**Background**

We run our own chip handlers and inspection stations, and we pay for their repairs. Their indexing tables need a hollow-shaft direct drive servo motor that carries the table itself. Cables and air tubes for the tooling pass through its middle. We need 1,500 a year.

**Goals**

- 10 N m continuous at 300 rpm (314 W), 30 N m peak, 600 rpm top speed.
- Carry 1,500 N of thrust with 55 N m of tilting moment for 20,000 hours at 300 rpm.
- Run-out of the load register at most 0.02 mm.
- Resolve 1 arc-second, also with an off-centre load, and keep count of turns with the power off.
- Cogging at most 0.1 N m peak to peak.
- Pass a bundle 20 mm across that does not turn.
- Let our own workshop replace bearings and position sensor.
- Build cost of at most 700 euros.

**Constraints**

- 135 mm frame: nothing beyond 135 mm in diameter. Height at most 95 mm, mass at most 7.5 kg.
- Machine side: 120 h7 spigot, six M4 screws on a 110 mm circle, reaching 8 mm in.
- Load side: 78 h7 rim, six M4 screws on a 70 mm circle, reaching 8 mm in.
- Both cables leave downwards, through openings in the machine plate.
- Our drives give three-phase 200 V, 2.8 A continuous and 9 A for 3 s.
- Room at up to 40 °C. The motor sits on a steel plate of 350 x 350 x 12 mm, with no forced air.
- IP42, except at the running gaps, which our table covers.
- The maker is a small motor works that machines and winds in-house. Its winding needle is 1.6 mm thick, it has 60,000 euros for new tooling, and it has no fitter to shim or match parts.

The designer's answer:

**What the table asks of the motor**

The worst load is 1,500 N acting 37 mm off centre, which gives the 55 N m. Peak torque is three times the rated torque. With no fan, all the heat must leave through the frame and the machine plate.

**Fitting torque, bearings and a still bore into one frame**

1. *The rotor runs inside the stator.* An outer rotor would have a larger gap radius and so more torque. But its winding would sit in the middle, with only the hollow centre tube to carry the heat away. With the rotor inside, the wound core touches the housing all round.

2. *The bearings sit inside the rotor.* Stacked below the core, the 28 mm pair would make the motor about 113 mm high. Nested, the whole is 85 mm. The inner rings sit on a fixed tube with a 25 mm bore, so the tooling's cables touch nothing that turns inside the motor.

3. *The core is 42 mm long and 90 mm in the bore.* Rated torque then asks for a gap shear of 10 / (2π × 0.045² × 0.042) = 19 kPa. Another 10 mm of core would run cooler. It would also use up the height limit and add an estimated 0.8 kg, including copper and magnets, which work against the cost aim.

**Carrying an off-centre table for 20,000 hours**

4. *Two 7007 angular contact bearings, back to back.* Their load centres lie 42 mm apart, so the moment puts 55 / 0.042 = 1,310 N on each.
   - Thrust on the loaded bearing is 1,500 + 1,310 / (2 × 0.76) = 2,360 N.
   - Equivalent load is 0.39 × 1,310 + 0.76 × 2,360 = 2.3 kN.
   - Life is (17.5 / 2.3)³ = 440 million turns, or 24,000 hours at 300 rpm.
   - A 35 x 60 x 10 crossed roller bearing is shorter. With a rating near 7.6 kN it would see 2 × 55 / 0.0475 + 0.45 × 1,500 = 3.0 kN and last about 1,200 hours.

5. *Clamping without shims.* The clamp ring presses on the inner rings and the disc hub on the outer ones. Each stands 0.7 mm clear of the piece it is screwed to, so a pair that is 0.5 mm narrow is still clamped. Ten M2.5 screws at 0.5 N m give 11 kN on the inner rings, and six give 6.5 kN on the outer.

6. *The centre tube is C45.* Its most heavily loaded section is the undercut at the foot of the bearing seat, 34.4 mm outside and 25 mm inside. Clamping pulls it with 11,000 / 438 = 25 MPa, and the moment adds 55,000 / 2,880 = 19 MPa, alternating as the table turns. Even five times that at the notch is well under the 250 MPa or so that C45 endures.

7. *Run-out is set by grinding and bearing class.* Flange rim and pilot are ground in one holding, and so are the hub's register and bearing seat, each pair true within 0.005 mm. The pilot is a light press fit, so no play is added. Class P5 allows the turning outer rings another 0.008 mm, which makes 2 × 0.005 + 0.008 = 0.018 mm if both run out the same way. Pairs true within 0.008 mm and a K6 seat, which can leave the rings 0.013 mm of play, would make 0.037 mm. The seat is therefore ground 0.009 to 0.019 mm under 62 mm, which leaves no play even on the smallest ring of the class, at the cost of slower grinding. The largest rings are squeezed by up to 0.019 mm, against 0.015 mm in a K6 seat. That raises the preload, and 20,000 hours allow only 7% more load than point 4 counts. So the life must be worked out with preload, and the bearings' life and heat must be tested in this seat. If the two rings run out opposite ways, the rim, 7 mm above the upper load centre, sees 0.008 × 56 / 42 = 0.011 mm, or 0.021 mm in all. Class P4 bearings, with 0.005 mm, must therefore replace P5; they make 0.017 mm.

**Torque without cogging**

8. *24 slots and 20 poles.* The magnets are N45SH, 3.5 mm thick, with crowns of 16 mm radius. Concentric square magnets would be simpler, but their cogging is estimated at 0.9 N m against 0.05 N m for these.

9. *Magnets bonded on a low-carbon hub.* At 600 rpm each pulls outward with 0.0118 × 0.043 × 62.8² = 2 N. Peak torque pushes each sideways with 30 / (20 × 0.041) = 37 N, or 0.08 MPa on its seat. The bond, good for several MPa even hot, carries that, and 0.15 mm of glass tape is a second hold. The clear gap is 0.45 mm.

10. *A one-piece core, needle-wound.* Separate teeth could hold more copper, but they must be joined into a round core. The coils leave a 2 mm lane for the 1.6 mm needle, which leaves room for 124 turns of 0.5 mm wire. Each phase has two parallel paths of four coils, so each wire carries 1.4 A.

11. *Voltage.* At an estimated 3.7 N m per ampere with hot magnets, 600 rpm gives 3.7 / √3 × 62.8 = 134 V between lines. Cold magnets give about 140 V, still within the drive's 200 V.

**Getting the heat out**

12. *A steel housing, shrunk on.* The core is 0.08 mm larger than the bore. An aluminium housing would conduct better, but 80 K warmer it would outgrow the core by 11 × 10⁻⁶ × 128 × 80 = 0.11 mm and let go. Turning from hollow bar also needs no casting tool.

13. *Potting.* Heat-conducting epoxy fills the slots and covers both winding ends. At 2.8 A the copper loses 3 × 2.8² × 2.4 = 56 W cold, and about 77 W hot.

**Reading the angle under a tilting load**

14. *Two opposite read heads.* On a track of 27.25 mm radius, a disc shift of 0.001 mm misreads by 7.6 arc-seconds on one head. The mean of two opposite heads cancels it. They read across 1.7 mm.

15. *Turn count.* A two-pole ring magnet works two Hall switches, kept alive by a cell in the encoder cable.

**Cables that stay still**

16. Everything electric is on the fixed side. Power and encoder leads lie in separate chambers of the base, and a steel shield keeps them off the rotor. The socket mouths end level with the mounting face. Each socket comes with its leads and a keyed plug, so nothing is soldered on the closed motor.

**Making**

- Base, housing, centre tube, clamp ring, top ring, rotor hub, output flange and disc hub: turned steel. The bearing seats and the registers between hub, flange and load are ground.
- Cover: turned aluminium, about 0.13 kg lighter than steel.
- Laminations: stamped from self-bonding 0.5 mm strip, 126,000 a year.
- End insulators and magnet combs: moulded in PPS-GF40. One mould serves both ends of the core, another both ends of the magnets.
- Encoder shield and rear cover: laser-cut sheet. Gasket: die-cut foam.
- Connection ring and encoder board: circuit boards.
- Bought: bearings, magnets, read heads with disc, sockets, plugs, wire, slot paper, resin, screws and pins.

**Assembly**

1. Stack and bond the core, fit insulators, slot paper and pins, wind the teeth, and solder on the connection ring.
2. Shrink the housing over the core and pot the winding.
3. Bond and wrap the magnets. Fit the flange, and warm the hub to 80 °C, which opens its seat by 0.04 mm for the bearings. Then fit disc hub, count magnet and disc.
4. Screw tube and housing to the base. Fit shield, encoder board and read heads.
5. Lower the rotor down the tube, guided by a mandrel because the magnets pull sideways. Fit clamp ring, top ring and cover.
6. From below, fit gasket and earth lug, push in both plugs, and screw on the rear cover with its sockets. Then store the commutation offset in the encoder board.

For service, the sockets unplug from below. With the cover off, the top ring is drawn by its six threads. Once the clamp ring is off, the rotor lifts out along the mandrel with its bearings and exposes the read heads. With the disc hub off, the old bearings are pressed out by their inner rings, and the new ones go into the warmed hub.

**Check against the brief**

| Target | Verdict |
|---|---|
| 10 N m at 300 rpm | To be tested; estimate 10.4 N m |
| 30 N m peak | To be tested; estimate 30 N m, no margin; if short, the core must grow into the 10 mm of height left |
| 600 rpm | To be tested; about 140 V of back voltage against 200 V |
| 1,500 N, 55 N m, 20,000 h | Bearing fatigue life 24,000 h by calculation, without the added preload of point 7, still to be worked in; that preload, grease life at an estimated 95 °C and stiffness of the base to be tested |
| Run-out 0.02 mm | Missed: 0.021 mm at worst by calculation, even with the close grinding of point 7; needs P4 bearings, then to be tested |
| 1 arc-second | 24 bits give steps of 0.08; the heads' noise and accuracy under tilt to be tested |
| Turn count with power off | Met only with a cell in the encoder cable, which is not part of the motor; open until the buyer is asked to provide it and agrees |
| Cogging 0.1 N m | To be tested; estimate 0.05 N m |
| 20 mm still bundle | Met: 25 mm |
| 135 mm, 95 mm, 7.5 kg | Met: 85 mm, 6.5 kg; 135 mm is nominal, so the housing's outside still needs a minus-only tolerance |
| Machine and load interfaces | Met: 120 h7 and 78 h7, six M4 threads 8 mm deep on 110 and 70 mm; reliefs behind the threads keep 8 mm screws from bottoming |
| Cables downwards | Met: both sockets face down |
| 40 °C room, no forced air | To be tested; estimate 110 °C in the coils |
| IP42 | To be tested |
| Workshop repair | Met for bearings and encoder board, with the mandrel and a newly stored commutation offset; met for the glass disc, which must be centred optically, by a spare: the maker supplies it already centred and bonded on a disc hub with its count magnet, and with the read heads of its set; the disc hub has play in its seat, so the reading must be tested after either repair |
| 700 euros, 60,000 euros of tooling | Not costed, which must be done before release; stock bearings, bar-turned frame, short core and shared moulds serve them |

Weak spots that stay open:

- The housing may reach about 100 °C and needs a guard where hands reach it. The machine must carry this guard, as the motor may not grow beyond 135 mm; it must let air through, and the heat test must be run with it in place.
- The power header is rated for 105 °C and sits near an estimated 97 °C. Unless the heat test clears it, one with a higher rating must take its place.
- Above some 500 rpm the full peak torque is no longer available. The buyer must be asked whether it is needed there; that would take a higher drive voltage.
- A potted winding cannot be repaired, only replaced with its housing.
- Round the base's raised deck the web is only 5 mm thick, and the wiring chambers cut it through over almost half the circle, so tilt stiffness must be measured.

**Still open: a hot housing**

As it stands, the housing is not safe to touch, and the model that follows has no guard. The guard's openings and its distance from the housing have yet to be worked out, and the buyer must say what room the machine has for it outside the 135 mm. Until then it holds up the motor's release.

design.py (build123d, millimetres) builds the pieces and their assembly, and ends with product, the parts list, where each made piece names the folder of its shop programs. Its other words: bodies: what moves as one, the first standing still; joins: how the copies of a body hold; joints: a tree, each at 0 in the pose drawn; cables: drawn only; order: each copy with the way it comes from, and how far; show: about six seconds of the product at work; stands: false if it is held, hung or bolted down; mounted: what a wall, door or bench holds; in_place: wound, tied or threaded where it sits; carries: the load of its use; yearly: how many are made in a year; spec: the ratings, loads, sizes and flows of such a product; drives: what moves each axis; tools: tool points with their payload; tolerances: datums, sizes and fits that matter, by piece. Part 1 of 2:

FILE: design.py
"""Hollow-shaft direct drive servo motor: 135 mm frame, 10 N m, 24 slots, 20 poles, absolute encoder."""

from math import cos, radians, sin, tan

from build123d import *


# Names that end in _Z are heights above the mounting face. Angles count anticlockwise from the motor's front.
TURN = -85  # where the motor's front points
HEIGHT = 85
BORE_D = 25
EDGE, FINE_EDGE = 0.5, 0.3  # lead-in chamfers
FIT, WIDE_FIT = 0.03, 0.08  # a pilot is this much under its bore: up to 62 mm, and above

# ISO metric screws: pitch, clearance hole, and for ISO 4762 heads the counterbore
PITCH = {2.5: 0.45, 3: 0.5, 4: 0.7}
CLEAR = {2.5: 2.9, 3: 3.4, 4: 4.5}
COUNTERBORE = {2.5: 5, 3: 6, 4: 8}
M3_SCREW_L, LONG_SCREW_L, SMALL_SCREW_L, SHORT_SCREW_L = 10, 8, 6, 4  # the last three are M2.5
DEEP_THREAD, SHORT_THREAD, SHALLOW_THREAD = 7, 6, 5  # depths of blind threads
SINK_D, SUNK_HEAD_D = 5.7, 5.6  # countersink for ISO 10642 M2.5, and the screw's head
SUNK = (SINK_D - SUNK_HEAD_D) / 2
DOWEL_D, DOWEL_L, DOWEL_IN, DOWEL_HOLE, DOWEL_ROOM = 3, 8, 4, 3.2, 5  # ISO 2338 clocking pins
TIP_ROOM = 2.5  # relief behind each M4 x 8 thread for the load and for mounting, so that no screw bottoms

# Housing
BODY_D = 135
SPIGOT_D, SPIGOT_H = 120, 4  # 120 h7 locates the motor in the machine
RIM_Z, RIM_D, BAND_H = 75.5, 133.6, 3  # the bright band is a turned taper
RECESS_D = 120.5  # takes the base
RIB_D, RIB_Z, RIB_TOP_Z = 102, 8, 16  # inner rib: register and threads for the base
LEDGE_D = 126.4  # the stator stands on this ledge
RELIEF_W, RELIEF_DEEP = 1.1, 0.3  # undercut at the ledge and at the bearings' two shoulders
BASE_PCD, BASE_SCREWS, BASE_SCREW_L, BASE_SINK = 110, 6, 10, 4.4  # M4
FRAME_DOWEL_R, FRAME_DOWEL_ANGLE, FRAME_DOWEL_L = 57, 22.5, 16  # one pin through the rib clocks both base and stator

# Base
BASE_PILOT_D, BASE_PILOT_Z = RIB_D - WIDE_FIT, 15.5
DECK_D, DECK_Z = 84, 22.5  # the raised middle, inside the stator
PAD_D, PAD_W, PAD_Z = 63, 22, 25.5  # two pads carry the encoder board under its read heads
MOUNT_HOLES, MOUNT_ANGLE = 6, 30  # mounting face: M4 x 8 deep between the base's screws
POCKET_R, POCKET_W, POCKET_Z = 35, 26, 10.5  # ring pocket in which the sockets lie
BOSS_D, BOSS_H, REAR_ANGLES = 6, 1, (10, 50, 160, 202, 332)  # the rear cover's screws clamp it on these
# The encoder's leads and the power leads each lie in a chamber of their own, under a steel roof
WIRING_W, ROOF_Z, ENCODER_CHAMBER, POWER_CHAMBER = 20, 19, (84, 134), (228, 305)  # from angle to angle
WINDOW_R, WINDOW_W, WINDOW_CORNER = 25.6, 19, 3  # the two headers come down through these notches in the roof
ENCODER_ANGLE, POWER_ANGLE, HEADER_ANGLE, TAB_ANGLE, EARTH_ANGLE = 90, 285, 120, 240, 297  # sockets, headers and earth screw

# Centre tube
TUBE_D, TUBE_Z, TUBE_TOP_Z = 42, 14.5, 78
FOOT_PCD, FOOT_SCREWS, FOOT_SINK = 33.5, 8, 9  # M3

# A matched pair of angular contact ball bearings 7007, back to back
BEARING_D, BEARING_OD, BEARING_B, BEARING_Z = 35, 62, 14, 40
BALL_D, LAND_GAP, SEAL_T, BEARING_EDGE = 8, 5, 0.6, 1
BEARING_MID_Z, BEARING_TOP_Z = BEARING_Z + BEARING_B, BEARING_Z + 2 * BEARING_B
CLAMP_GAP = 0.7  # clamp ring and disc hub bear on the rings alone, even on a pair that is 0.5 narrow

# Output flange: rim 78 h7 and six M4 x 8 for the load
FLANGE_D, FLANGE_Z = 78, 77
FLANGE_BORE, DISH_D, DISH_Z = 41.5, 57, 84
LOAD_PCD, LOAD_HOLES, LOAD_SINK_D, JACK_ANGLE = 70, 6, 5.2, -45
FLANGE_PCD, FLANGE_SCREWS, FLANGE_SCREW_ANGLE, FLANGE_SINK = 67, 6, 30, 3.6  # M3
FLANGE_DOWEL_ANGLE = 45  # in any other of the six places the pin meets solid steel
FLANGE_FOOT_Z, FLANGE_PRESS = 73.5, 0.03  # the pilot is a light press fit, which centres the rim
RUN_TRUE = 0.005  # rim to pilot, and the hub's register to its bearing seat: each pair is ground in one holding

# Clamp ring
CLAMP_D = 40.5
CLAMP_Z = TUBE_TOP_Z + CLAMP_GAP  # under this, a skirt reaches down to the bearings
CLAMP_PCD, CLAMP_SCREWS = 30, 10  # M2.5
NOTCH_W, NOTCH_DEEP = 5.4, 2.6

# Cover and the top ring under it
COVER_Z, COVER_TOP_Z, COVER_WEB = RIM_Z + 0.2, 82, 2.5
COVER_D, COVER_TOP_D, COVER_ROUND, COVER_BORE = 133.4, 132.6, 1.5, 79
COVER_PCD, COVER_SCREWS = 86, 6  # M2.5
RING_D, RING_SKIRT_D, RING_Z, RING_WEB_Z = 129.5, 126.4, 71, 76.5
RING_TOP_Z = COVER_TOP_Z - COVER_WEB
RING_PRESS, COVER_PLAY = 0.08, 0.2

# Stator
SLOTS, STATOR_D, STATOR_BORE, SHRINK = 24, 128, 90, 0.08
SHEET_T, SHEETS, STACK_Z = 0.5, 84, 27
STACK_L = SHEET_T * SHEETS
STACK_TOP_Z, STACK_MID_Z = STACK_Z + STACK_L, STACK_Z + STACK_L / 2
YOKE_R, TOOTH_W, NECK_R, SHOE_W, ROOT_ROUND = 60.3, 5.2, 46.3, 9.5, 0.25
PEG_R, PEGS, PEG_D, PEG_L = 61.5, 3, 1.5, 2.5  # they place the end insulators on the core
PEG_HOLE, PEG_SLOT_L = 1.6, 2.2  # radial slots centre an insulator however it has shrunk, and line up the laminations for stacking
LINER_T, LINER_OUT = 0.25, 1.5  # the slot liners run on past the core, and lap the insulators' caps
INSULATOR_D, CAP_H, CAP_ROUND, CHEEK_T, OVERHANG = 125.4, 2, 1, 1, 6.5
LEAN = tan(radians(0.6))  # draft of the insulator
PIN_R, PIN_SPAN, PIN_D, PIN_L, PIN_HOLE, PIN_FLOOR = 61.3, 5, 0.8, 7.5, 0.72, 1.6  # two terminal pins behind each tooth
WIRE_SLOT_W, WIRE_SLOT_H, WRAP_H = 2.6, 1.7, 1.2
COIL_R0, COIL_R1 = NECK_R + LINER_T, YOKE_R - LINER_T
TURNS, WIRE_D, COIL_GAP = 124, 0.5, 2  # a needle of 1.6 passes between the coils; 142 turns would fill the room beside it
POTTING_TOP_Z, POTTING_CLEAR = 76, 0.2

# Connection ring: each phase in two parallel paths of four coils, closed in star; its tab carries the power header
BOARD_T = 1.6
STAR_D, STAR_BORE = INSULATOR_D, 92
STAR_TOP_Z = STACK_Z - OVERHANG
STAR_Z = STAR_TOP_Z - BOARD_T
LEAD_HOLE, STAR_DOWEL_HOLE = 1.1, 3.5
TAB_R, TAB_W, TAB_ROUND = 27, 17, 1.5

# Rotor
POLES, AIR_GAP, WRAP_T = 20, 0.45, 0.15
MAGNET_T, MAGNET_W, MAGNET_CROWN = 3.5, 11.4, 16  # the crown's small radius takes out the cogging
CROWN_R = STATOR_BORE / 2 - AIR_GAP - WRAP_T
SEAT_R = CROWN_R - MAGNET_T
COMB_T, COMB_TOOTH_L, COMB_TOOTH_R, COMB_PLAY = 2, 3, 43.2, 0.05  # a comb at each end spaces the magnets
GATE_FLAT = 0.5  # keeps the mark of the comb's gate out of the air gap
HUB_Z, COLLAR_D, COLLAR_Z, HUB_NECK_D = STACK_Z - COMB_T, 88.6, 75, 77
HUB_BORE, CHAMBER_D, CHAMBER_Z = 56, 75, 37.5

# Encoder: a reflective disc turns over two opposite read heads, and a two-pole ring magnet over two Hall switches
TUBE_CLEAR_D = TUBE_D + 2
DISC_HUB_D, DISC_HUB_Z = 74, 32.3
DISC_PCD, DISC_SCREWS, DISC_SINK = 67, 6, 2.6  # M2.5
DISC_D, DISC_BORE, DISC_T, DISC_Z, DISC_PLAY = 60, 49, 1, 31.8, 0.4
COUNT_D, COUNT_T, COUNT_PLAY = 48, 2.5, 0.1
BOARD_D, BOARD_BORE, BOARD_SCREW_HOLE, BOARD_DOWEL_HOLE, BOARD_DOWEL_OUT = 71, TUBE_D + 0.2, 2.7, 3.1, 1.4  # the tube is the board's pilot
BOARD_TOP_Z = PAD_Z + BOARD_T
TRACK_R, HEAD_ANGLES = (DISC_D + DISC_BORE) / 4, (0, 180)
HEAD_W, HEAD_L, HEAD_T, HEAD_H, HEAD_SCREW_SPAN, HEAD_PEG_SPAN = 8, 20, 1.6, 3, 15, 7  # the heads read across 1.7 +- 0.5
SHIELD_D, SHIELD_T, SHIELD_PLAY, SHIELD_ANGLES = 89, 0.8, 0.5, (60, 180, 275)

# Headers and their plugs: thickness, width and length of the header, how far the plug goes in, and how far it stands out
POWER_PAIR, POWER_PITCH, POWER_HEADER_AT = (4.4, 12.7, 10, 7, 7), 3, (34.5, 1.5)  # Molex Micro-Fit 3.0, lying under the tab
CLIP_SPAN, CLIP_AHEAD, CLIP_HOLE = 10.3, 0.35, 2.4  # its two soldered clips take the push of the plug
CONTACT_W, CONTACT_BACK = 0.64, 2  # its three square pins begin this far inside the mouth
ENCODER_PAIR, ENCODER_PITCH, HEADER_R = (6.1, 12.2, 5.6, 3, 4.5), 2, 30.5  # Harwin Datamate, hanging from the encoder board
HEAD_PAIR, HEAD_HEADER_R, HEAD_HEADER_ANGLE = (3, 8.1, 5.4, 3, 2), 28, 45  # Molex Pico-Clasp, lying beside each read head
PLUG_WALL, PLUG_GRIP = 0.7, 0.06

# Rear cover and sockets
REAR_W, REAR_T, GASKET_T, GASKET_HOLE = 25.4, 2.5, 1.5, 6.5  # the foam is squeezed by a third
REAR_Z = POCKET_Z - BOSS_H - REAR_T
SOCKET_SIZE, SOCKET_T, SOCKET_PITCH, SOCKET_CORNER, SOCKET_SCREW_HOLE = 20, 1.5, 15, 2.5, 2.7
SHELL_D, SHELL_BORE, SHELL_L, BACK_D, BACK_L, CUP_L, SOCKET_HOLE = 13, 10.5, 5.5, 12, 3.5, 2, 12.4
POWER_PINS = {1: (-2.3, 2.3), 2: (-2.3, -2.3), 3: (2.3, -2.3), 4: (2.3, 2.3)}  # U, V, W, frame earth
ENCODER_PINS = {n + 1: (2 * row, 2 * place) for n, (row, place) in enumerate(
    [(-1, -1), (-1, 0), (-1, 1), (0, -1.5), (0, -0.5), (0, 0.5), (0, 1.5), (1, -1), (1, 0), (1, 1)])}
LUG_D, LUG_HOLE, LUG_T, LUG_NECK, LUG_BARREL_D, LUG_BARREL_L = 5.7, 3.2, 0.75, 4.2, 3.3, 4.8
LUG_BARREL_Z, EARTH_SCREW_L = LUG_BARREL_D / 2 + 0.1, 5
WASHER_D, WASHER_BORE, WASHER_T = 6.2, 3.1, 0.8

# Each socket comes with its leads and plug on. They are 65 mm long or more, so that a hand plugs them in with the rear cover held aside
LANE, LANE_Z, LANE_STEP = 8, 13.5, 1.5  # the slack lies along its chamber's walls

UP = (Align.CENTER, Align.CENTER, Align.MIN)
DOWN = (Align.CENTER, Align.CENTER, Align.MAX)


def polar(r, angle):
    return r * cos(radians(angle)), r * sin(radians(angle))


def circle_of(pcd, count, start=0):
    return [polar(pcd / 2, start + 360 * k / count) for k in range(count)]


def turned_by(point, angle):
    x, y = point
    return x * cos(radians(angle)) - y * sin(radians(angle)), x * sin(radians(angle)) + y * cos(radians(angle))


BASE_SCREW_AT = circle_of(BASE_PCD, BASE_SCREWS)
MOUNT_AT = circle_of(BASE_PCD, MOUNT_HOLES, MOUNT_ANGLE)
FRAME_DOWEL_AT = [polar(FRAME_DOWEL_R, FRAME_DOWEL_ANGLE)]
FOOT_AT = circle_of(FOOT_PCD, FOOT_SCREWS)
LOAD_AT, JACK_AT = circle_of(LOAD_PCD, LOAD_HOLES), circle_of(LOAD_PCD, 2, JACK_ANGLE)
FLANGE_SCREW_AT = circle_of(FLANGE_PCD, FLANGE_SCREWS, FLANGE_SCREW_ANGLE)
FLANGE_DOWEL_AT = [polar(LOAD_PCD / 2, FLANGE_DOWEL_ANGLE)]
CLAMP_AT = circle_of(CLAMP_PCD, CLAMP_SCREWS)
COVER_AT = circle_of(COVER_PCD, COVER_SCREWS)
DISC_AT = circle_of(DISC_PCD, DISC_SCREWS)
BOARD_SCREW_AT = [turned_by((TRACK_R, side * HEAD_SCREW_SPAN / 2), a) for a in HEAD_ANGLES for side in (-1, 1)]
HEAD_PEG_AT = [turned_by((TRACK_R, side * HEAD_PEG_SPAN / 2), a) for a in HEAD_ANGLES for side in (-1, 1)]
BOARD_DOWEL_AT = [polar(TRACK_R, HEAD_ANGLES[0])]
SHIELD_AT = [polar(POCKET_R, a) for a in SHIELD_ANGLES]
REAR_AT = [polar(POCKET_R, a) for a in REAR_ANGLES]
EARTH_AT = [polar(POCKET_R, EARTH_ANGLE)]
SOCKET_ANGLES, WINDOW_ANGLES, CHAMBERS = (ENCODER_ANGLE, POWER_ANGLE), (HEADER_ANGLE, TAB_ANGLE), (ENCODER_CHAMBER, POWER_CHAMBER)
SOCKET_SCREW_AT = [turned_by((POCKET_R + i * SOCKET_PITCH / 2, j * SOCKET_PITCH / 2), a) for a in SOCKET_ANGLES for i in (-1, 1) for j in (-1, 1)]
TOOTH_ANGLES = [360 * k / SLOTS for k in range(SLOTS)]
POLE_ANGLES = [360 * k / POLES for k in range(POLES)]
PEG_AT = circle_of(2 * PEG_R, PEGS)
CONTACT_AT = [k * POWER_PITCH for k in (-1, 0, 1)]
CLIP_AT = [turned_by((POWER_HEADER_AT[0] + side * CLIP_SPAN / 2, POWER_HEADER_AT[1] + CLIP_AHEAD), TAB_ANGLE) for side in (-1, 1)]
PIN_AT = [turned_by((PIN_R, side * PIN_SPAN / 2), a) for a in TOOTH_ANGLES for side in (-1, 1)]


def half_section(foot_z, *corners):
    """Half the section of a round piece, from (diameter, height) corners; the piece's origin lies at foot_z."""
    with BuildSketch(Plane.XZ) as section:
        Polygon(*[(d / 2, z - foot_z) for d, z in corners], align=None)
    return section.sketch


def rims(piece, foot_z, *corners):
    """The circular edges at these (diameter, height) corners."""
    return [e for e in piece.edges().filter_by(GeomType.CIRCLE) for d, z in corners
            if abs(2 * e.radius - d) < 1e-3 and abs(e.arc_center.Z + foot_z - z) < 1e-3]


def from_above(points, z):
    return Locations(*[(x, y, z) for x, y in points])


def from_below(points, z):
    return Locations(*[Location((x, y, z), (180, 0, 0)) for x, y in points])


def drilled_depth(m, thread):
    return thread + 3 * PITCH[m]


def tapped_blind(m, thread):
    """A blind thread at its major diameter, with the tap drill running on below it."""
    Cylinder(m / 2, thread, align=DOWN, mode=Mode.SUBTRACT)
    Cylinder((m - PITCH[m]) / 2, drilled_depth(m, thread), align=DOWN, mode=Mode.SUBTRACT)


# ---- Frame


def make_housing():
    with BuildPart() as housing:
        revolve(half_section(
            SPIGOT_H, (RECESS_D, SPIGOT_H), (BODY_D, SPIGOT_H), (BODY_D, RIM_Z - BAND_H), (RIM_D, RIM_Z),
            (RING_D, RIM_Z), (RING_D, RING_Z), (STATOR_D, RING_Z), (STATOR_D, STACK_Z + RELIEF_W),
            (STATOR_D + 2 * RELIEF_DEEP, STACK_Z + RELIEF_W), (STATOR_D + 2 * RELIEF_DEEP, STACK_Z), (LEDGE_D, STACK_Z),
            (LEDGE_D, RIB_TOP_Z), (RIB_D, RIB_TOP_Z), (RIB_D, RIB_Z), (RECESS_D, RIB_Z)), Axis.Z)
        chamfer(rims(housing, SPIGOT_H, (BODY_D, SPIGOT_H), (RECESS_D, SPIGOT_H), (RIB_D, RIB_Z), (RIB_D, RIB_TOP_Z)), EDGE)
        chamfer(rims(housing, SPIGOT_H, (RING_D, RIM_Z), (STATOR_D, RING_Z)), FINE_EDGE)
        with from_below(BASE_SCREW_AT, RIB_Z - SPIGOT_H):
            Cylinder(4 / 2, RIB_TOP_Z - RIB_Z, align=DOWN, mode=Mode.SUBTRACT)
        with from_below(MOUNT_AT, RIB_Z - SPIGOT_H):
            Cylinder(CLEAR[4] / 2, TIP_ROOM, align=DOWN, mode=Mode.SUBTRACT)
        with from_below(FRAME_DOWEL_AT, RIB_Z - SPIGOT_H):
            Cylinder(DOWEL_D / 2, RIB_TOP_Z - RIB_Z, align=DOWN, mode=Mode.SUBTRACT)
    return housing.part


def wiring_chambers():
    with BuildSketch() as chambers:
        for start, end in CHAMBERS:
            SlotArc(Edge.make_circle(POCKET_R, start_angle=start, end_angle=end), WIRING_W)
    return chambers.sketch


def make_base():
    with BuildPart() as base:
        revolve(half_section(
            0, (BORE_D, 0), (SPIGOT_D, 0), (SPIGOT_D, RIB_Z), (BASE_PILOT_D, RIB_Z), (BASE_PILOT_D, BASE_PILOT_Z), (DECK_D, BASE_PILOT_Z),
            (DECK_D, DECK_Z), (PAD_D, DECK_Z), (PAD_D, PAD_Z), (TUBE_D, PAD_Z), (TUBE_D, TUBE_Z), (BORE_D, TUBE_Z)), Axis.Z)
        chamfer(rims(base, 0, (BORE_D, 0), (SPIGOT_D, 0), (SPIGOT_D, RIB_Z), (BASE_PILOT_D, BASE_PILOT_Z), (DECK_D, DECK_Z), (TUBE_D, PAD_Z)), EDGE)
        with BuildSketch(Plane.XY.offset(DECK_Z)):  # two pads are left of the boss
            Circle(DECK_D / 2)
            Rectangle(DECK_D, PAD_W, mode=Mode.SUBTRACT)
        extrude(amount=PAD_Z - DECK_Z, mode=Mode.SUBTRACT)
        with BuildSketch():
            Circle(POCKET_R + POCKET_W / 2)
            Circle(POCKET_R - POCKET_W / 2, mode=Mode.SUBTRACT)
        extrude(amount=POCKET_Z, mode=Mode.SUBTRACT)
        chamfer(rims(base, 0, (2 * POCKET_R + POCKET_W, 0), (2 * POCKET_R - POCKET_W, 0)), FINE_EDGE)
        extrude(wiring_chambers(), ROOF_Z, dir=(0, 0, 1), mode=Mode.SUBTRACT)
        chamfer(base.edges(Select.LAST).group_by(Axis.Z)[0], FINE_EDGE)  # the leads pass over these edges
        with BuildSketch(Plane.XY.offset(ROOF_Z)):
            with Locations(*[Rot(0, 0, a) * Pos(WINDOW_R, 0) for a in WINDOW_ANGLES]):
                RectangleRounded(POCKET_W, WINDOW_W, WINDOW_CORNER, align=(Align.MIN, Align.CENTER))
        extrude(amount=DECK_Z - ROOF_Z, mode=Mode.SUBTRACT)
        with from_above(REAR_AT, POCKET_Z):
            Cylinder(BOSS_D / 2, BOSS_H, align=DOWN)
        with from_below(BASE_SCREW_AT, 0):
            CounterBoreHole(CLEAR[4] / 2, COUNTERBORE[4] / 2, BASE_SINK)
        with from_below(FOOT_AT, 0):
            CounterBoreHole(CLEAR[3] / 2, COUNTERBORE[3] / 2, FOOT_SINK)
        for points, d in ((MOUNT_AT, 4), (EARTH_AT, 3)):
            with from_below(points, 0):
                Hole(d / 2)
        with from_below(REAR_AT, POCKET_Z - BOSS_H):
            tapped_blind(2.5, SHALLOW_THREAD)
        with from_above(SHIELD_AT, DECK_Z):
            tapped_blind(2.5, SHALLOW_THREAD)
        with from_above(BOARD_SCREW_AT, PAD_Z):
            tapped_blind(2.5, SHORT_THREAD)
        with from_above(BOARD_DOWEL_AT, PAD_Z):
            Cylinder(DOWEL_D / 2, DOWEL_L - BOARD_DOWEL_OUT, align=DOWN, mode=Mode.SUBTRACT)
        with from_above(FRAME_DOWEL_AT, RIB_Z):
            Cylinder(DOWEL_HOLE / 2, DOWEL_ROOM, align=DOWN, mode=Mode.SUBTRACT)
    return base.part


def make_centre_tube():
    neck_d = BEARING_D - 2 * RELIEF_DEEP
    with BuildPart() as tube:
        revolve(half_section(
            TUBE_Z, (BORE_D, TUBE_Z), (TUBE_D - FIT, TUBE_Z), (TUBE_D - FIT, BEARING_Z), (neck_d, BEARING_Z),
            (neck_d, BEARING_Z + RELIEF_W), (BEARING_D, BEARING_Z + RELIEF_W), (BEARING_D, TUBE_TOP_Z), (BORE_D, TUBE_TOP_Z)), Axis.Z)
        chamfer(rims(tube, TUBE_Z, (TUBE_D - FIT, TUBE_Z), (TUBE_D - FIT, BEARING_Z), (BEARING_D, TUBE_TOP_Z)), EDGE)
        with from_above(CLAMP_AT, TUBE_TOP_Z - TUBE_Z):
            tapped_blind(2.5, SHORT_THREAD)
        with from_below(FOOT_AT, 0):
            tapped_blind(3, SHORT_THREAD)
    return tube.part


def make_clamp_ring():
    foot, skirt = BEARING_TOP_Z, BEARING_D + FIT
    with BuildPart() as ring:
        revolve(half_section(
            foot, (BORE_D, CLAMP_Z), (skirt, CLAMP_Z), (skirt, foot), (CLAMP_D, foot), (CLAMP_D, DISH_Z), (BORE_D, DISH_Z)), Axis.Z)
        chamfer(rims(ring, foot, (skirt, foot), (CLAMP_D, DISH_Z), (BORE_D, DISH_Z)), FINE_EDGE)
        with BuildSketch(Plane.XY.offset(DISH_Z - foot)):  # the screws' pockets open into the bore
            with PolarLocations(CLAMP_PCD / 2 - NOTCH_W / 2, CLAMP_SCREWS):
                SlotCenterToCenter(NOTCH_W, NOTCH_W)
        extrude(amount=-NOTCH_DEEP, mode=Mode.SUBTRACT)
        with from_above(CLAMP_AT, DISH_Z - foot):
            Hole(CLEAR[2.5] / 2)
    return ring.part


def make_top_ring():
    outer = RING_D + RING_PRESS
    with BuildPart() as ring:
        revolve(half_section(
            RING_Z, (RING_SKIRT_D, RING_Z), (outer, RING_Z), (outer, RING_TOP_Z), (COVER_BORE, RING_TOP_Z),
            (COVER_BORE, RING_WEB_Z), (RING_SKIRT_D, RING_WEB_Z)), Axis.Z)
        chamfer(rims(ring, RING_Z, (outer, RING_TOP_Z), (COVER_BORE, RING_WEB_Z)), EDGE)
        chamfer(rims(ring, RING_Z, (outer, RING_Z)), FINE_EDGE)
        with from_above(COVER_AT, RING_TOP_Z - RING_Z):
            Hole(2.5 / 2)
    return ring.part


def make_cover():
    inner = RING_D + RING_PRESS + COVER_PLAY
    with BuildPart() as cover:
        revolve(half_section(
            COVER_Z, (inner, COVER_Z), (COVER_D, COVER_Z), (COVER_TOP_D, COVER_TOP_Z), (COVER_BORE, COVER_TOP_Z),
            (COVER_BORE, RING_TOP_Z), (inner, RING_TOP_Z)), Axis.Z)
        fillet(rims(cover, COVER_Z, (COVER_TOP_D, COVER_TOP_Z)), COVER_ROUND)
        chamfer(rims(cover, COVER_Z, (inner, COVER_Z)), FINE_EDGE)
        with from_above(COVER_AT, COVER_TOP_Z - COVER_Z):
            CounterSinkHole(CLEAR[2.5] / 2, SINK_D / 2, counter_sink_angle=90)
    return cover.part


# ---- Stator


def tooth_sided(r):
    """The polygon with a flat at this radius behind each tooth."""
    with BuildSketch() as polygon:
        RegularPolygon(r, SLOTS, major_radius=False, rotation=180 / SLOTS)
    return polygon.sketch


def slot_corners(vertices):
    """The corners at the root and at the neck of a tooth."""
    return [v for v in vertices for r in (YOKE_R, NECK_R) if abs(Vector(v).length - Vector(r, TOOTH_W / 2).length) < 1e-3]


def lamination_outline():
    side = [(STATOR_BORE / 2 - 1, SHOE_W / 2), (NECK_R, SHOE_W / 2), (NECK_R, TOOTH_W / 2), (YOKE_R + 1, TOOTH_W / 2)]
    with BuildSketch() as outline:
        Circle((STATOR_D + SHRINK) / 2)
        add(tooth_sided(YOKE_R), mode=Mode.SUBTRACT)
        with PolarLocations(0, SLOTS):
            Polygon(*[(x, -y) for x, y in side], *side[::-1], align=None)
        Circle(STATOR_BORE / 2, mode=Mode.SUBTRACT)
        fillet(slot_corners(outline.vertices()), ROOT_ROUND)
    return outline.sketch


def make_lamination():
    with BuildPart() as lamination:
        extrude(lamination_outline(), SHEET_T)
        with BuildSketch():
            with PolarLocations(PEG_R, PEGS):
                SlotOverall(PEG_SLOT_L, PEG_HOLE)
        extrude(amount=SHEET_T, mode=Mode.SUBTRACT)
    return lamination.part


def lane_edge(r):
    """How far a coil reaches to each side of its tooth's middle, at that radius."""
    return r * tan(radians(180 / SLOTS)) - COIL_GAP / 2 / cos(radians(180 / SLOTS))


def liner_outline(rounded=True):
    """The paper lies behind both shoes, along both flanks and on the yoke; its lips reach out to the needle's lane."""
    lip, slot = lane_edge(COIL_R0), 360 / SLOTS

    def round_the_slot(neck, flank, yoke):
        half = [(neck, lip), (neck, flank), (yoke, flank)]
        return [*half, polar(yoke / cos(radians(slot / 2)), slot / 2), *[turned_by((x, -y), slot) for x, y in half[::-1]]]
    with BuildSketch() as outline:
        Polygon(*round_the_slot(NECK_R, TOOTH_W / 2, YOKE_R), *round_the_slot(COIL_R0, TOOTH_W / 2 + LINER_T, COIL_R1)[::-1], align=None)
        if rounded:
            fillet(slot_corners(outline.vertices()), ROOT_ROUND)
    return outline.sketch


def make_slot_liner():
    with BuildPart() as liner:
        extrude(liner_outline(), STACK_L / 2 + LINER_OUT, both=True)
    return liner.part


def wire_slots():
    with BuildSketch() as slots:
        with PolarLocations(PIN_R, SLOTS):
            with GridLocations(0, PIN_SPAN, 1, 2):
                Rectangle(2 * WIRE_SLOT_W, WIRE_SLOT_W)
    return slots.sketch


def make_insulator():
    """One for each end of the core: a wall on the yoke, and for each tooth a cap and a cheek. The lower one takes the terminal pins."""
    lean = LEAN * OVERHANG
    with BuildPart() as tooth:
        with BuildSketch(Plane.YZ.offset(NECK_R - CHEEK_T / 2)):
            Rectangle(TOOTH_W, CAP_H, align=(Align.CENTER, Align.MIN))
            fillet(vertices().group_by(Axis.Y)[-1], CAP_ROUND)
        extrude(amount=YOKE_R - NECK_R + CHEEK_T)
        for z, less in ((0, 0), (OVERHANG, 2 * lean)):
            with BuildSketch(Plane((NECK_R - CHEEK_T / 2, 0, z))):
                Rectangle(CHEEK_T - less, SHOE_W - less)
        loft(ruled=True)
    with BuildPart() as insulator:
        Cone(INSULATOR_D / 2, INSULATOR_D / 2 - lean, OVERHANG, align=UP)
        loft([tooth_sided(YOKE_R), Pos(0, 0, OVERHANG) * tooth_sided(YOKE_R + lean)], ruled=True, mode=Mode.SUBTRACT)
        extrude(Pos(0, 0, OVERHANG) * wire_slots(), -WIRE_SLOT_H, mode=Mode.SUBTRACT)
        with PolarLocations(0, SLOTS):
            add(tooth.part)
        with from_above(PIN_AT, PIN_FLOOR):
            Cylinder(PIN_HOLE / 2, OVERHANG, align=UP, mode=Mode.SUBTRACT)
        with from_above(PEG_AT, 0):
            Cylinder(PEG_D / 2, PEG_L, align=DOWN)
        chamfer(insulator.edges().group_by(Axis.Z)[0], FINE_EDGE)
    return insulator.part


def make_terminal_pin():
    with BuildPart() as pin:
        Cylinder(PIN_D / 2, PIN_L, align=DOWN)
        chamfer(pin.edges().filter_by(GeomType.CIRCLE), PIN_D / 4)
    return pin.part


def wound_body():
    """The winding fills its half of each slot up to the needle's lane, so it grows thicker toward the yoke. Each end is wrapped round a pin."""
    wrap_z = -STACK_L / 2 - OVERHANG + WIRE_SLOT_H
    with BuildPart() as body:
        for r in (COIL_R0, COIL_R1):
            build = lane_edge(r) - TOOTH_W / 2 - LINER_T
            with BuildSketch(Plane.YZ.offset(r)):
                RectangleRounded(2 * lane_edge(r), STACK_L + 2 * (CAP_H + build), CAP_H - LINER_OUT + build)
        loft(ruled=True)
        with from_above(PIN_AT[:2], wrap_z):
            Cylinder(PIN_D / 2 + WIRE_D, WRAP_H, align=DOWN)
        with BuildSketch(Plane.YZ.offset(PIN_R)):
            with Locations(*[(y, wrap_z - WRAP_H / 2) for _, y in PIN_AT[:2]]):
                Circle(WIRE_D / 2)
        extrude(amount=COIL_R1 - WIRE_D - PIN_R)
    return body.part


def make_coil():
    with BuildPart() as coil:
        add(wound_body())
        with BuildSketch(Plane.YZ.offset(NECK_R)):
            RectangleRounded(TOOTH_W + 2 * LINER_T, STACK_L + 2 * CAP_H, CAP_H - LINER_OUT)
        extrude(amount=YOKE_R - NECK_R, mode=Mode.SUBTRACT)
        with from_above(PIN_AT[:2], 0):
            Hole(PIN_D / 2)
    return coil.part


def connection_ring_outline():
    with BuildSketch() as outline:
        Circle(STAR_D / 2)
        Circle(STAR_BORE / 2, mode=Mode.SUBTRACT)
        with Locations(Rot(0, 0, TAB_ANGLE) * Pos(TAB_R, 0)):
            Rectangle(STAR_BORE / 2 - TAB_R + 1, TAB_W, align=(Align.MIN, Align.CENTER))
        fillet([v for v in outline.vertices() if abs(abs(turned_by((v.X, v.Y), -TAB_ANGLE)[1]) - TAB_W / 2) < 1e-3], TAB_ROUND)
    return outline.sketch


def make_connection_ring():
    with BuildPart() as board:
        extrude(connection_ring_outline(), BOARD_T)
        for points, d in ((PIN_AT, LEAD_HOLE), (CLIP_AT, CLIP_HOLE), (FRAME_DOWEL_AT, STAR_DOWEL_HOLE)):
            with from_above(points, 0):
                Hole(d / 2)
    return board.part


def make_potting():
    """The resin fills the slots' lanes, and covers both ends of the winding, the pins and the connection ring."""
    high, top_d, step_z = STACK_L / 2 + OVERHANG, RING_SKIRT_D - 2 * POTTING_CLEAR, RING_Z - EDGE
    with BuildPart() as wound_tooth:
        add(wound_body())
        with Locations((NECK_R, 0)):
            Box(CHEEK_T, SHOE_W, 2 * high, align=(Align.MAX, Align.CENTER, Align.CENTER))
            Box(YOKE_R - NECK_R, TOOTH_W, STACK_L + 2 * CAP_H, align=(Align.MIN, Align.CENTER, Align.CENTER))
        with from_above(PIN_AT[:2], -STACK_L / 2 - PIN_FLOOR):
            Cylinder(PIN_D / 2, PIN_L, align=DOWN)
    with BuildPart() as walls:
        Cylinder(INSULATOR_D / 2, 2 * high)
        extrude(tooth_sided(YOKE_R), high, both=True, mode=Mode.SUBTRACT)
        extrude(Pos(0, 0, -high) * wire_slots(), WIRE_SLOT_H, mode=Mode.SUBTRACT)
    with BuildPart() as liner:
        extrude(liner_outline(rounded=False), STACK_L / 2 + LINER_OUT, both=True)
    with BuildPart() as potting:
        revolve(half_section(
            STACK_MID_Z, (STATOR_BORE, RIB_TOP_Z), (LEDGE_D, RIB_TOP_Z), (LEDGE_D, STACK_TOP_Z), (STATOR_D, STACK_TOP_Z),
            (STATOR_D, step_z), (top_d, step_z), (top_d, POTTING_TOP_Z), (STATOR_BORE, POTTING_TOP_Z)), Axis.Z)
        chamfer(rims(potting, STACK_MID_Z, (STATOR_BORE, POTTING_TOP_Z)), EDGE)  # the rotor's lead-in
        add(walls.part, mode=Mode.SUBTRACT)
        extrude(lamination_outline(), STACK_L / 2, both=True, mode=Mode.SUBTRACT)
        extrude(Pos(0, 0, STAR_Z - STACK_MID_Z) * connection_ring_outline(), BOARD_T, mode=Mode.SUBTRACT)
        for part in (liner.part, wound_tooth.part):
            with PolarLocations(0, SLOTS):
                add(part, mode=Mode.SUBTRACT)
        with from_above(FRAME_DOWEL_AT, STAR_Z - STACK_MID_Z):
            Cylinder(DOWEL_D / 2, FRAME_DOWEL_L, align=DOWN, mode=Mode.SUBTRACT)
    return potting.part


# ---- Rotor


def make_rotor_hub():
    seat, collar_foot = 2 * SEAT_R, STACK_TOP_Z + COMB_T
    relief_d, relief_z = BEARING_OD + 2 * RELIEF_DEEP, BEARING_TOP_Z - RELIEF_W
    with BuildPart() as hub:
        revolve(half_section(
            HUB_Z, (CHAMBER_D, HUB_Z), (seat, HUB_Z), (seat, collar_foot), (COLLAR_D, collar_foot), (COLLAR_D, COLLAR_Z), (HUB_NECK_D, COLLAR_Z),
            (HUB_NECK_D, FLANGE_Z), (HUB_BORE, FLANGE_Z), (HUB_BORE, BEARING_TOP_Z), (relief_d, BEARING_TOP_Z), (relief_d, relief_z),
            (BEARING_OD, relief_z), (BEARING_OD, CHAMBER_Z), (CHAMBER_D, CHAMBER_Z)), Axis.Z)
        chamfer(rims(hub, HUB_Z, (CHAMBER_D, HUB_Z), (seat, HUB_Z), (COLLAR_D, COLLAR_Z)), EDGE)
        chamfer(rims(hub, HUB_Z, (BEARING_OD, CHAMBER_Z), (HUB_NECK_D, FLANGE_Z), (HUB_BORE, FLANGE_Z)), FINE_EDGE)
        with from_above(FLANGE_SCREW_AT, FLANGE_Z - HUB_Z):
            tapped_blind(3, DEEP_THREAD)
        with from_above(LOAD_AT, FLANGE_Z - HUB_Z):
            Cylinder(CLEAR[4] / 2, TIP_ROOM, align=DOWN, mode=Mode.SUBTRACT)
        with from_above(FLANGE_DOWEL_AT, FLANGE_Z - HUB_Z):
            Cylinder(DOWEL_D / 2, DOWEL_ROOM, align=DOWN, mode=Mode.SUBTRACT)
        with from_below(DISC_AT, CHAMBER_Z - HUB_Z):
            tapped_blind(2.5, DEEP_THREAD)
    return hub.part


def make_magnet():
    with BuildPart() as magnet:
        with BuildSketch():
            with Locations((CROWN_R - MAGNET_CROWN, 0)):
                Circle(MAGNET_CROWN)
            Rectangle(2 * CROWN_R + 1, MAGNET_W, mode=Mode.INTERSECT)
            Circle(SEAT_R, mode=Mode.SUBTRACT)
        extrude(amount=STACK_L)
    return magnet.part


def make_magnet_comb():
    """A ring at the magnets' ends, with a tooth between each two of them."""
    with BuildPart() as comb:
        Cylinder(COMB_TOOTH_R, COMB_TOOTH_L, align=UP)
        Hole(SEAT_R + COMB_PLAY)
        with PolarLocations(CROWN_R, POLES):
            Box(3 * MAGNET_T, MAGNET_W + 2 * COMB_PLAY, COMB_TOOTH_L, align=UP, mode=Mode.SUBTRACT)
        chamfer(comb.edges().filter_by(GeomType.LINE).group_by(Axis.Z)[-1], FINE_EDGE)
        with Locations((0, 0, -COMB_T)):
            add(plain_ring(2 * CROWN_R, 2 * (SEAT_R + COMB_PLAY), COMB_T))
        chamfer(rims(comb, 0, (2 * CROWN_R, -COMB_T)), EDGE)
        split(bisect_by=Plane.YZ.offset(CROWN_R - GATE_FLAT), keep=Keep.BOTTOM)
    return comb.part


def make_magnet_wrap():
    return plain_ring(2 * (CROWN_R + WRAP_T), 2 * CROWN_R, STACK_L + COMB_T)


def make_output_flange():
    foot, pilot = FLANGE_FOOT_Z, HUB_BORE + FLANGE_PRESS
    with BuildPart() as flange:
        revolve(half_section(
            foot, (FLANGE_BORE, foot), (pilot, foot), (pilot, FLANGE_Z), (FLANGE_D, FLANGE_Z), (FLANGE_D, HEIGHT),
            (DISH_D, HEIGHT), (DISH_D, DISH_Z), (FLANGE_BORE, DISH_Z)), Axis.Z)
        chamfer(rims(flange, foot, (FLANGE_D, HEIGHT), (FLANGE_D, FLANGE_Z)), EDGE)
        chamfer(rims(flange, foot, (pilot, foot), (DISH_D, HEIGHT), (FLANGE_BORE, DISH_Z)), FINE_EDGE)
        with from_above(LOAD_AT + JACK_AT, HEIGHT - foot):
            CounterSinkHole(4 / 2, LOAD_SINK_D / 2, counter_sink_angle=90)
        with from_above(FLANGE_SCREW_AT, HEIGHT - foot):
            CounterBoreHole(CLEAR[3] / 2, COUNTERBORE[3] / 2, FLANGE_SINK)
        with from_below(FLANGE_DOWEL_AT, FLANGE_Z - foot):
            Cylinder(DOWEL_HOLE / 2, DOWEL_ROOM, align=DOWN, mode=Mode.SUBTRACT)
    return flange.part


def plain_ring(outer, inner, thick):
    with BuildPart() as ring:
        Cylinder(outer / 2, thick, align=UP)
        Hole(inner / 2)
    return ring.part


def make_bearing_outer_ring():
    pitch = (BEARING_D + BEARING_OD) / 2
    with BuildPart() as ring:
        add(plain_ring(BEARING_OD, pitch + LAND_GAP, BEARING_B))
        chamfer(rims(ring, 0, (BEARING_OD, 0), (BEARING_OD, BEARING_B)), BEARING_EDGE)
        with Locations((0, 0, EDGE), (0, 0, BEARING_B - EDGE - SEAL_T)):
            add(plain_ring(pitch + LAND_GAP, pitch - LAND_GAP + EDGE, SEAL_T))
        with Locations((0, 0, BEARING_B / 2)):
            Torus(pitch / 2, BALL_D / 2, mode=Mode.SUBTRACT)
    return ring.part


def make_bearing_inner_ring():
    pitch = (BEARING_D + BEARING_OD) / 2
    with BuildPart() as ring:
        add(plain_ring(pitch - LAND_GAP, BEARING_D, BEARING_B))
        chamfer(rims(ring, 0, (BEARING_D, 0), (BEARING_D, BEARING_B)), BEARING_EDGE)
        with Locations((0, 0, BEARING_B / 2)):
            Torus(pitch / 2, BALL_D / 2)
    return ring.part


# ---- Encoder


def make_disc_hub():
    """It clamps the bearings' outer rings against the hub's shoulder, and carries code disc and count magnet."""
    pilot, back = BEARING_OD - FIT, CHAMBER_Z - CLAMP_GAP
    disc_seat, magnet_seat = DISC_D + DISC_PLAY, COUNT_D + COUNT_PLAY
    with BuildPart() as hub:
        revolve(half_section(
            DISC_HUB_Z, (disc_seat, DISC_HUB_Z), (DISC_HUB_D, DISC_HUB_Z), (DISC_HUB_D, back), (pilot, back), (pilot, BEARING_Z),
            (HUB_BORE, BEARING_Z), (HUB_BORE, BEARING_Z - BEARING_EDGE), (TUBE_CLEAR_D, BEARING_Z - BEARING_EDGE), (TUBE_CLEAR_D, DISC_Z + COUNT_T),
            (magnet_seat, DISC_Z + COUNT_T), (magnet_seat, DISC_Z + DISC_T), (disc_seat, DISC_Z + DISC_T)), Axis.Z)
        chamfer(rims(hub, DISC_HUB_Z, (pilot, BEARING_Z), (DISC_HUB_D, back), (DISC_HUB_D, DISC_HUB_Z), (magnet_seat, DISC_Z + DISC_T)), FINE_EDGE)
        with from_below(DISC_AT, 0):
            CounterBoreHole(CLEAR[2.5] / 2, COUNTERBORE[2.5] / 2, DISC_SINK)
    return hub.part


def make_code_disc():
    return plain_ring(DISC_D, DISC_BORE, DISC_T)


def make_count_magnet():
    with BuildPart() as magnet:
        add(plain_ring(COUNT_D, TUBE_CLEAR_D, COUNT_T))
        chamfer(rims(magnet, 0, (COUNT_D, COUNT_T)), FINE_EDGE)
    return magnet.part


def make_encoder_shield():
    """It closes the roof's two notches and the gap round the deck, so that no lead reaches the rotor."""
    thick, wide, *_ = ENCODER_PAIR
    with BuildPart() as shield:
        with BuildSketch():
            Circle(PAD_D / 2 + SHIELD_PLAY)
            Rectangle(SHIELD_D, PAD_W + 2 * SHIELD_PLAY, mode=Mode.INTERSECT)
            Circle(TUBE_D / 2 + SHIELD_PLAY)
            with Locations(Rot(0, 0, HEADER_ANGLE) * Pos(HEADER_R, 0)):
                RectangleRounded(thick + 2 * SHIELD_PLAY, wide + 2 * SHIELD_PLAY, EDGE)
            with Locations(*SHIELD_AT):
                Circle(CLEAR[2.5] / 2)
            with Locations(*EARTH_AT):  # for the earth screw's tip
                Circle(CLEAR[3] / 2)
        Cylinder(SHIELD_D / 2, SHIELD_T, align=UP)
        extrude(amount=SHIELD_T, mode=Mode.SUBTRACT)
    return shield.part


def encoder_board_outline():
    with BuildSketch() as outline:
        Circle(BOARD_D / 2)
        Circle(BOARD_BORE / 2, mode=Mode.SUBTRACT)
    return outline.sketch


def make_encoder_board():
    with BuildPart() as board:
        extrude(encoder_board_outline(), BOARD_T)
        for points, d in ((BOARD_SCREW_AT, BOARD_SCREW_HOLE), (HEAD_PEG_AT, PEG_HOLE), (BOARD_DOWEL_AT, BOARD_DOWEL_HOLE)):
            with from_above(points, 0):
                Hole(d / 2)
    return board.part


def make_read_head():
    """Two pegs place it on the board; the board's screws go through its ears."""
    with BuildPart() as head:
        Box(HEAD_W, HEAD_L, HEAD_T, align=UP)
        fillet(head.edges().filter_by(Axis.Z), EDGE)
        Box(HEAD_W, HEAD_W, HEAD_H, align=UP)
        with GridLocations(0, HEAD_SCREW_SPAN, 1, 2):
            Hole(BOARD_SCREW_HOLE / 2)
        with GridLocations(0, HEAD_PEG_SPAN, 1, 2):
            Cylinder(PEG_D / 2, BOARD_DOWEL_OUT, align=DOWN)
    return head.part


# ---- Headers and plugs


def plug_nose(pair, less=0):
    """The section that goes into a header; one cut corner keys it."""
    thick, wide, *_ = pair
    with BuildSketch() as nose:
        Rectangle(thick - 2 * PLUG_WALL - less, wide - 4 * PLUG_WALL)
        chamfer(nose.vertices().sort_by(Axis((0, 0, 0), (1, 1, 0)))[-1], PLUG_WALL)
    return nose.sketch


def make_header(pair):
    """Its mouth lies at z = 0 and looks down."""
    thick, wide, long, deep, _ = pair
    with BuildPart() as header:
        Box(thick, wide, long, align=UP)
        extrude(plug_nose(pair, PLUG_GRIP), deep, mode=Mode.SUBTRACT)
    return header.part


def make_plug(pair):
    thick, wide, _, deep, out = pair
    with BuildPart() as plug:
        Box(thick - PLUG_WALL, wide - 4 * PLUG_WALL, out, align=DOWN)
        extrude(plug_nose(pair), deep)
    return plug.part


def with_contact_holes(body):
    with BuildPart() as holed:
        add(body)
        with Locations(*[(0, y) for y in CONTACT_AT]):
            Box(CONTACT_W, CONTACT_W, POWER_PAIR[2], align=UP, mode=Mode.SUBTRACT)
    return holed.part


def make_power_header():
    return with_contact_holes(make_header(POWER_PAIR))


def make_power_plug():
    return with_contact_holes(make_plug(POWER_PAIR))


def make_power_contact():
    """It runs from the plug through the header's back, and bends over to its pad on the connection ring."""
    thick, _, long, *_ = POWER_PAIR
    with BuildPart() as pin:
        with Locations((0, 0, long)):
            Box(CONTACT_W, CONTACT_W, long - CONTACT_BACK, align=DOWN)
        with Locations((thick / 2, 0, long)):
            Box((thick + CONTACT_W) / 2, CONTACT_W, CONTACT_W, align=(Align.MAX, Align.CENTER, Align.MIN))
    return pin.part


# ---- Rear cover, sockets and earth


def make_rear_cover():
    with BuildPart() as cover:
        add(plain_ring(2 * POCKET_R + REAR_W, 2 * POCKET_R - REAR_W, REAR_T))
        for points, d in (([polar(POCKET_R, a) for a in SOCKET_ANGLES], SOCKET_HOLE), (REAR_AT, CLEAR[2.5]), (SOCKET_SCREW_AT, 2.5)):
            with from_above(points, 0):
                Hole(d / 2)
    return cover.part


def make_gasket():
    with BuildPart() as gasket:
        with BuildSketch():
            Circle(POCKET_R + REAR_W / 2)
            Circle(POCKET_R - REAR_W / 2, mode=Mode.SUBTRACT)
            add(wiring_chambers(), mode=Mode.SUBTRACT)
            with Locations(*REAR_AT):
                Circle(GASKET_HOLE / 2, mode=Mode.SUBTRACT)
        extrude(amount=GASKET_T)
    return gasket.part


def flange_socket(pins, pin_d):
    """A keyed panel socket: its flange bears on z = 0, its mouth looks down, its solder cups up."""
    mouth = -SOCKET_T - SHELL_L
    with BuildPart() as socket:
        with BuildSketch():
            RectangleRounded(SOCKET_SIZE, SOCKET_SIZE, SOCKET_CORNER)
            with GridLocations(SOCKET_PITCH, SOCKET_PITCH, 2, 2):
                Circle(SOCKET_SCREW_HOLE / 2, mode=Mode.SUBTRACT)
        extrude(amount=-SOCKET_T)
        Cylinder(SHELL_D / 2, -mouth, align=DOWN)
        Cylinder(BACK_D / 2, BACK_L, align=UP)
        with BuildSketch():
            Circle(SHELL_BORE / 2)
            with Locations((SHELL_BORE / 2, 0)):
                Rectangle(1.6, 1.6, mode=Mode.SUBTRACT)  # key
        extrude(amount=mouth, mode=Mode.SUBTRACT)
        with from_above(pins.values(), 0):
            Cylinder(pin_d / 2, SHELL_L, align=DOWN)
        with from_above(pins.values(), BACK_L):
            Cylinder(0.8 * pin_d, CUP_L, align=UP)
    return socket.part


def make_power_socket():
    return flange_socket(POWER_PINS, 1.2)


def make_encoder_socket():
    return flange_socket(ENCODER_PINS, 0.7)


def make_earth_lug():
    with BuildPart() as lug:
        with BuildSketch():
            Circle(LUG_D / 2)
            Rectangle(LUG_NECK + 0.5, 0.85 * LUG_BARREL_D, align=(Align.MIN, Align.CENTER))
            Circle(LUG_HOLE / 2, mode=Mode.SUBTRACT)
        extrude(amount=LUG_T)
        with BuildSketch(Plane.YZ.offset(LUG_NECK)):
            with Locations((0, LUG_BARREL_Z)):
                Circle(LUG_BARREL_D / 2)
                Circle(LUG_BARREL_D / 2 - LUG_T, mode=Mode.SUBTRACT)
        extrude(amount=LUG_BARREL_L)
    return lug.part


def make_lock_washer():
    with BuildPart() as washer:
        add(plain_ring(WASHER_D, WASHER_BORE, WASHER_T))
        with Locations(Location((WASHER_D / 2, 0, WASHER_T / 2), (30, 0, 0))):
            Box(WASHER_D / 2 + 0.5, 0.25, 4 * WASHER_T, mode=Mode.SUBTRACT)
    return washer.part


# ---- Screws and pins


def hex_socket(across, top, deep):
    with BuildSketch(Plane.XY.offset(top - deep)) as socket:
        RegularPolygon(across / 2, 6, major_radius=False)
    return socket.sketch


def make_cap_screw(m, length):
    """ISO 4762."""
    head, key = {2.5: (4.5, 2), 3: (5.5, 2.5), 4: (7, 3)}[m]
    with BuildPart() as screw:
        Cylinder(head / 2, m, align=UP)
        Cylinder(m / 2, length, align=DOWN)
        chamfer(rims(screw, 0, (head, m), (m, -length)), m / 10)
        extrude(hex_socket(key, m, 0.55 * m), m, mode=Mode.SUBTRACT)
    return screw.part


def make_countersunk_screw(length):
    """ISO 10642 M2.5."""
    m, head = 2.5, SUNK_HEAD_D
    with BuildPart() as screw:
        revolve(half_section(0, (0, -length), (m, -length), (m, (m - head) / 2), (head, 0), (0, 0)), Axis.Z)
        chamfer(rims(screw, 0, (m, -length)), m / 10)
        extrude(hex_socket(1.5, 0, 1.1), m, mode=Mode.SUBTRACT)
    return screw.part


def make_button_screw(m, length):
    """ISO 7380."""
    head, high, key = {2.5: (4.7, 1.4, 1.5), 3: (5.7, 1.65, 2)}[m]
    with BuildPart() as screw:
        Cylinder(head / 2, high, align=UP)
        fillet(rims(screw, 0, (head, high)), 0.85 * high)
        Cylinder(m / 2, length, align=DOWN)
        chamfer(rims(screw, 0, (m, -length)), m / 10)
        extrude(hex_socket(key, high, 0.7 * high), m, mode=Mode.SUBTRACT)
    return screw.part


def make_dowel(length):
    with BuildPart() as dowel:
        Cylinder(DOWEL_D / 2, length, align=UP)
        chamfer(dowel.edges().filter_by(GeomType.CIRCLE), FINE_EDGE)
    return dowel.part


# ---- Assembly


def placed(z, angle=0, r=0):
    return Rot(0, 0, TURN + angle) * Pos(r, 0, z)


def driven_down(points, z):
    return [placed(z) * Pos(x, y) for x, y in points]


def driven_up(points, z):
    return [place * Rot(180, 0, 0) for place in driven_down(points, z)]


def lying(way):
    """Lays a header on its side, with its mouth looking anticlockwise (1) or clockwise (-1)."""
    return Location(Plane((0, 0, 0), x_dir=(0, 0, 1), z_dir=(0, -way, 0)))

POWER_MOUTH = placed(STAR_Z - POWER_PAIR[0] / 2, TAB_ANGLE) * Pos(*POWER_HEADER_AT) * Pos(0, POWER_PAIR[2] / 2) * lying(1)
ENCODER_MOUTH = placed(PAD_Z - ENCODER_PAIR[2], HEADER_ANGLE, HEADER_R)
HEAD_MOUTHS = [placed(BOARD_TOP_Z + HEAD_PAIR[0] / 2, a + HEAD_HEADER_ANGLE, HEAD_HEADER_R) * Pos(0, -HEAD_PAIR[2] / 2) * lying(-1) for a in HEAD_ANGLES]
LUG_PLACE = placed(ROOF_Z, EARTH_ANGLE, POCKET_R) * Rot(0, 0, 90) * Rot(180, 0, 0)

if __name__ == "__main__":
    lamination, liner, insulator, pin, coil = make_lamination(), make_slot_liner(), make_insulator(), make_terminal_pin(), make_coil()
    magnet, comb, outer_ring, inner_ring = make_magnet(), make_magnet_comb(), make_bearing_outer_ring(), make_bearing_inner_ring()
    read_head, head_header, head_plug, dowel = make_read_head(), make_header(HEAD_PAIR), make_plug(HEAD_PAIR), make_dowel(DOWEL_L)
    cap_screw, m3_screw, base_screw = make_cap_screw(2.5, LONG_SCREW_L), make_cap_screw(3, M3_SCREW_L), make_cap_screw(4, BASE_SCREW_L)
    short_screw, rear_screw, board_screw = make_button_screw(2.5, SHORT_SCREW_L), make_button_screw(2.5, SMALL_SCREW_L), make_button_screw(2.5, LONG_SCREW_L)
    sunk_screw, power_contact = make_countersunk_screw(SMALL_SCREW_L), make_power_contact()
    assembly = Compound(children=[
        placed(0) * make_base(),  # Base-1
        placed(SPIGOT_H) * make_housing(),  # Housing-1
        placed(TUBE_Z) * make_centre_tube(),  # Centre tube-1
        placed(BEARING_TOP_Z) * make_clamp_ring(),  # Clamp ring-1
        placed(RING_Z) * make_top_ring(),  # Top ring-1
        placed(COVER_Z) * make_cover(),  # Cover-1
        *[placed(STACK_Z + k * SHEET_T) * lamination for k in range(SHEETS)],  # Stator lamination
        *[placed(STACK_MID_Z, a) * liner for a in TOOTH_ANGLES],  # Slot liner
        placed(STACK_TOP_Z) * insulator,  # End insulator-1
        placed(STACK_Z) * Rot(180, 0, 0) * insulator,  # End insulator-2
        *[place * pin for place in driven_down(PIN_AT, STACK_Z - PIN_FLOOR)],  # Terminal pin
        *[placed(STACK_MID_Z, a) * coil for a in TOOTH_ANGLES],  # Stator coil
        placed(STACK_MID_Z) * make_potting(),  # Stator potting-1
        placed(STAR_Z) * make_connection_ring(),  # Connection ring-1
        POWER_MOUTH * make_power_header(),  # Power header-1
        *[POWER_MOUTH * Pos(0, y) * power_contact for y in CONTACT_AT],  # Power contact
        POWER_MOUTH * make_power_plug(),  # Power plug-1
        placed(HUB_Z) * make_rotor_hub(),  # Rotor hub-1
        *[placed(STACK_Z, a) * magnet for a in POLE_ANGLES[::2]],  # North magnet
        *[placed(STACK_Z, a) * magnet for a in POLE_ANGLES[1::2]],  # South magnet
        placed(STACK_TOP_Z) * Rot(180, 0, 0) * comb,  # Magnet comb-1
        placed(STACK_Z) * comb,  # Magnet comb-2
        placed(STACK_Z - COMB_T / 2) * make_magnet_wrap(),  # Magnet wrap-1
        placed(FLANGE_FOOT_Z) * make_output_flange(),  # Output flange-1
        *[placed(z) * outer_ring for z in (BEARING_MID_Z, BEARING_Z)],  # Bearing outer ring
        *[placed(z) * inner_ring for z in (BEARING_MID_Z, BEARING_Z)],  # Bearing inner ring
        placed(DISC_HUB_Z) * make_disc_hub(),  # Disc hub-1
        placed(DISC_Z) * make_code_disc(),  # Code disc-1
        placed(DISC_Z) * make_count_magnet(),  # Count magnet-1
        placed(DECK_Z) * make_encoder_shield(),  # Encoder shield-1
        placed(PAD_Z) * make_encoder_board(),  # Encoder board-1
        ENCODER_MOUTH * make_header(ENCODER_PAIR),  # Encoder header-1
        ENCODER_MOUTH * make_plug(ENCODER_PAIR),  # Encoder plug-1
        *[placed(BOARD_TOP_Z, a, TRACK_R) * read_head for a in HEAD_ANGLES],  # Read head
        *[mouth * head_header for mouth in HEAD_MOUTHS],  # Head header
        *[mouth * head_plug for mouth in HEAD_MOUTHS],  # Head plug
        placed(REAR_Z) * make_rear_cover(),  # Rear cover-1
        placed(REAR_Z + REAR_T) * make_gasket(),  # Gasket-1
        placed(REAR_Z, POWER_ANGLE, POCKET_R) * make_power_socket(),  # Power socket-1
        placed(REAR_Z, ENCODER_ANGLE, POCKET_R) * make_encoder_socket(),  # Encoder socket-1
        LUG_PLACE * make_earth_lug(),  # Earth lug-1
        LUG_PLACE * Pos(0, 0, LUG_T) * make_lock_washer(),  # Lock washer-1
        LUG_PLACE * Pos(0, 0, LUG_T + WASHER_T) * make_button_screw(3, EARTH_SCREW_L),  # Earth screw-1
        driven_down(FRAME_DOWEL_AT, STAR_TOP_Z - FRAME_DOWEL_L)[0] * make_dowel(FRAME_DOWEL_L),  # Frame dowel-1
        *[place * dowel for place in driven_down(BOARD_DOWEL_AT, PAD_Z + BOARD_DOWEL_OUT - DOWEL_L) + driven_down(FLANGE_DOWEL_AT, FLANGE_Z - DOWEL_IN)],  # Dowel
        *[place * base_screw for place in driven_up(BASE_SCREW_AT, BASE_SINK)],  # Base screw, thread lock
        *[place * m3_screw for place in driven_up(FOOT_AT, FOOT_SINK)],  # Tube screw, thread lock
        *[place * m3_screw for place in driven_down(FLANGE_SCREW_AT, HEIGHT - FLANGE_SINK)],  # Flange screw, thread lock
        *[place * cap_screw for place in driven_down(CLAMP_AT, DISH_Z - NOTCH_DEEP)],  # Clamp screw, thread lock
        *[place * sunk_screw for place in driven_down(COVER_AT, COVER_TOP_Z - SUNK)],  # Cover screw, thread lock
        *[place * cap_screw for place in driven_up(DISC_AT, DISC_HUB_Z + DISC_SINK)],  # Disc screw, thread lock
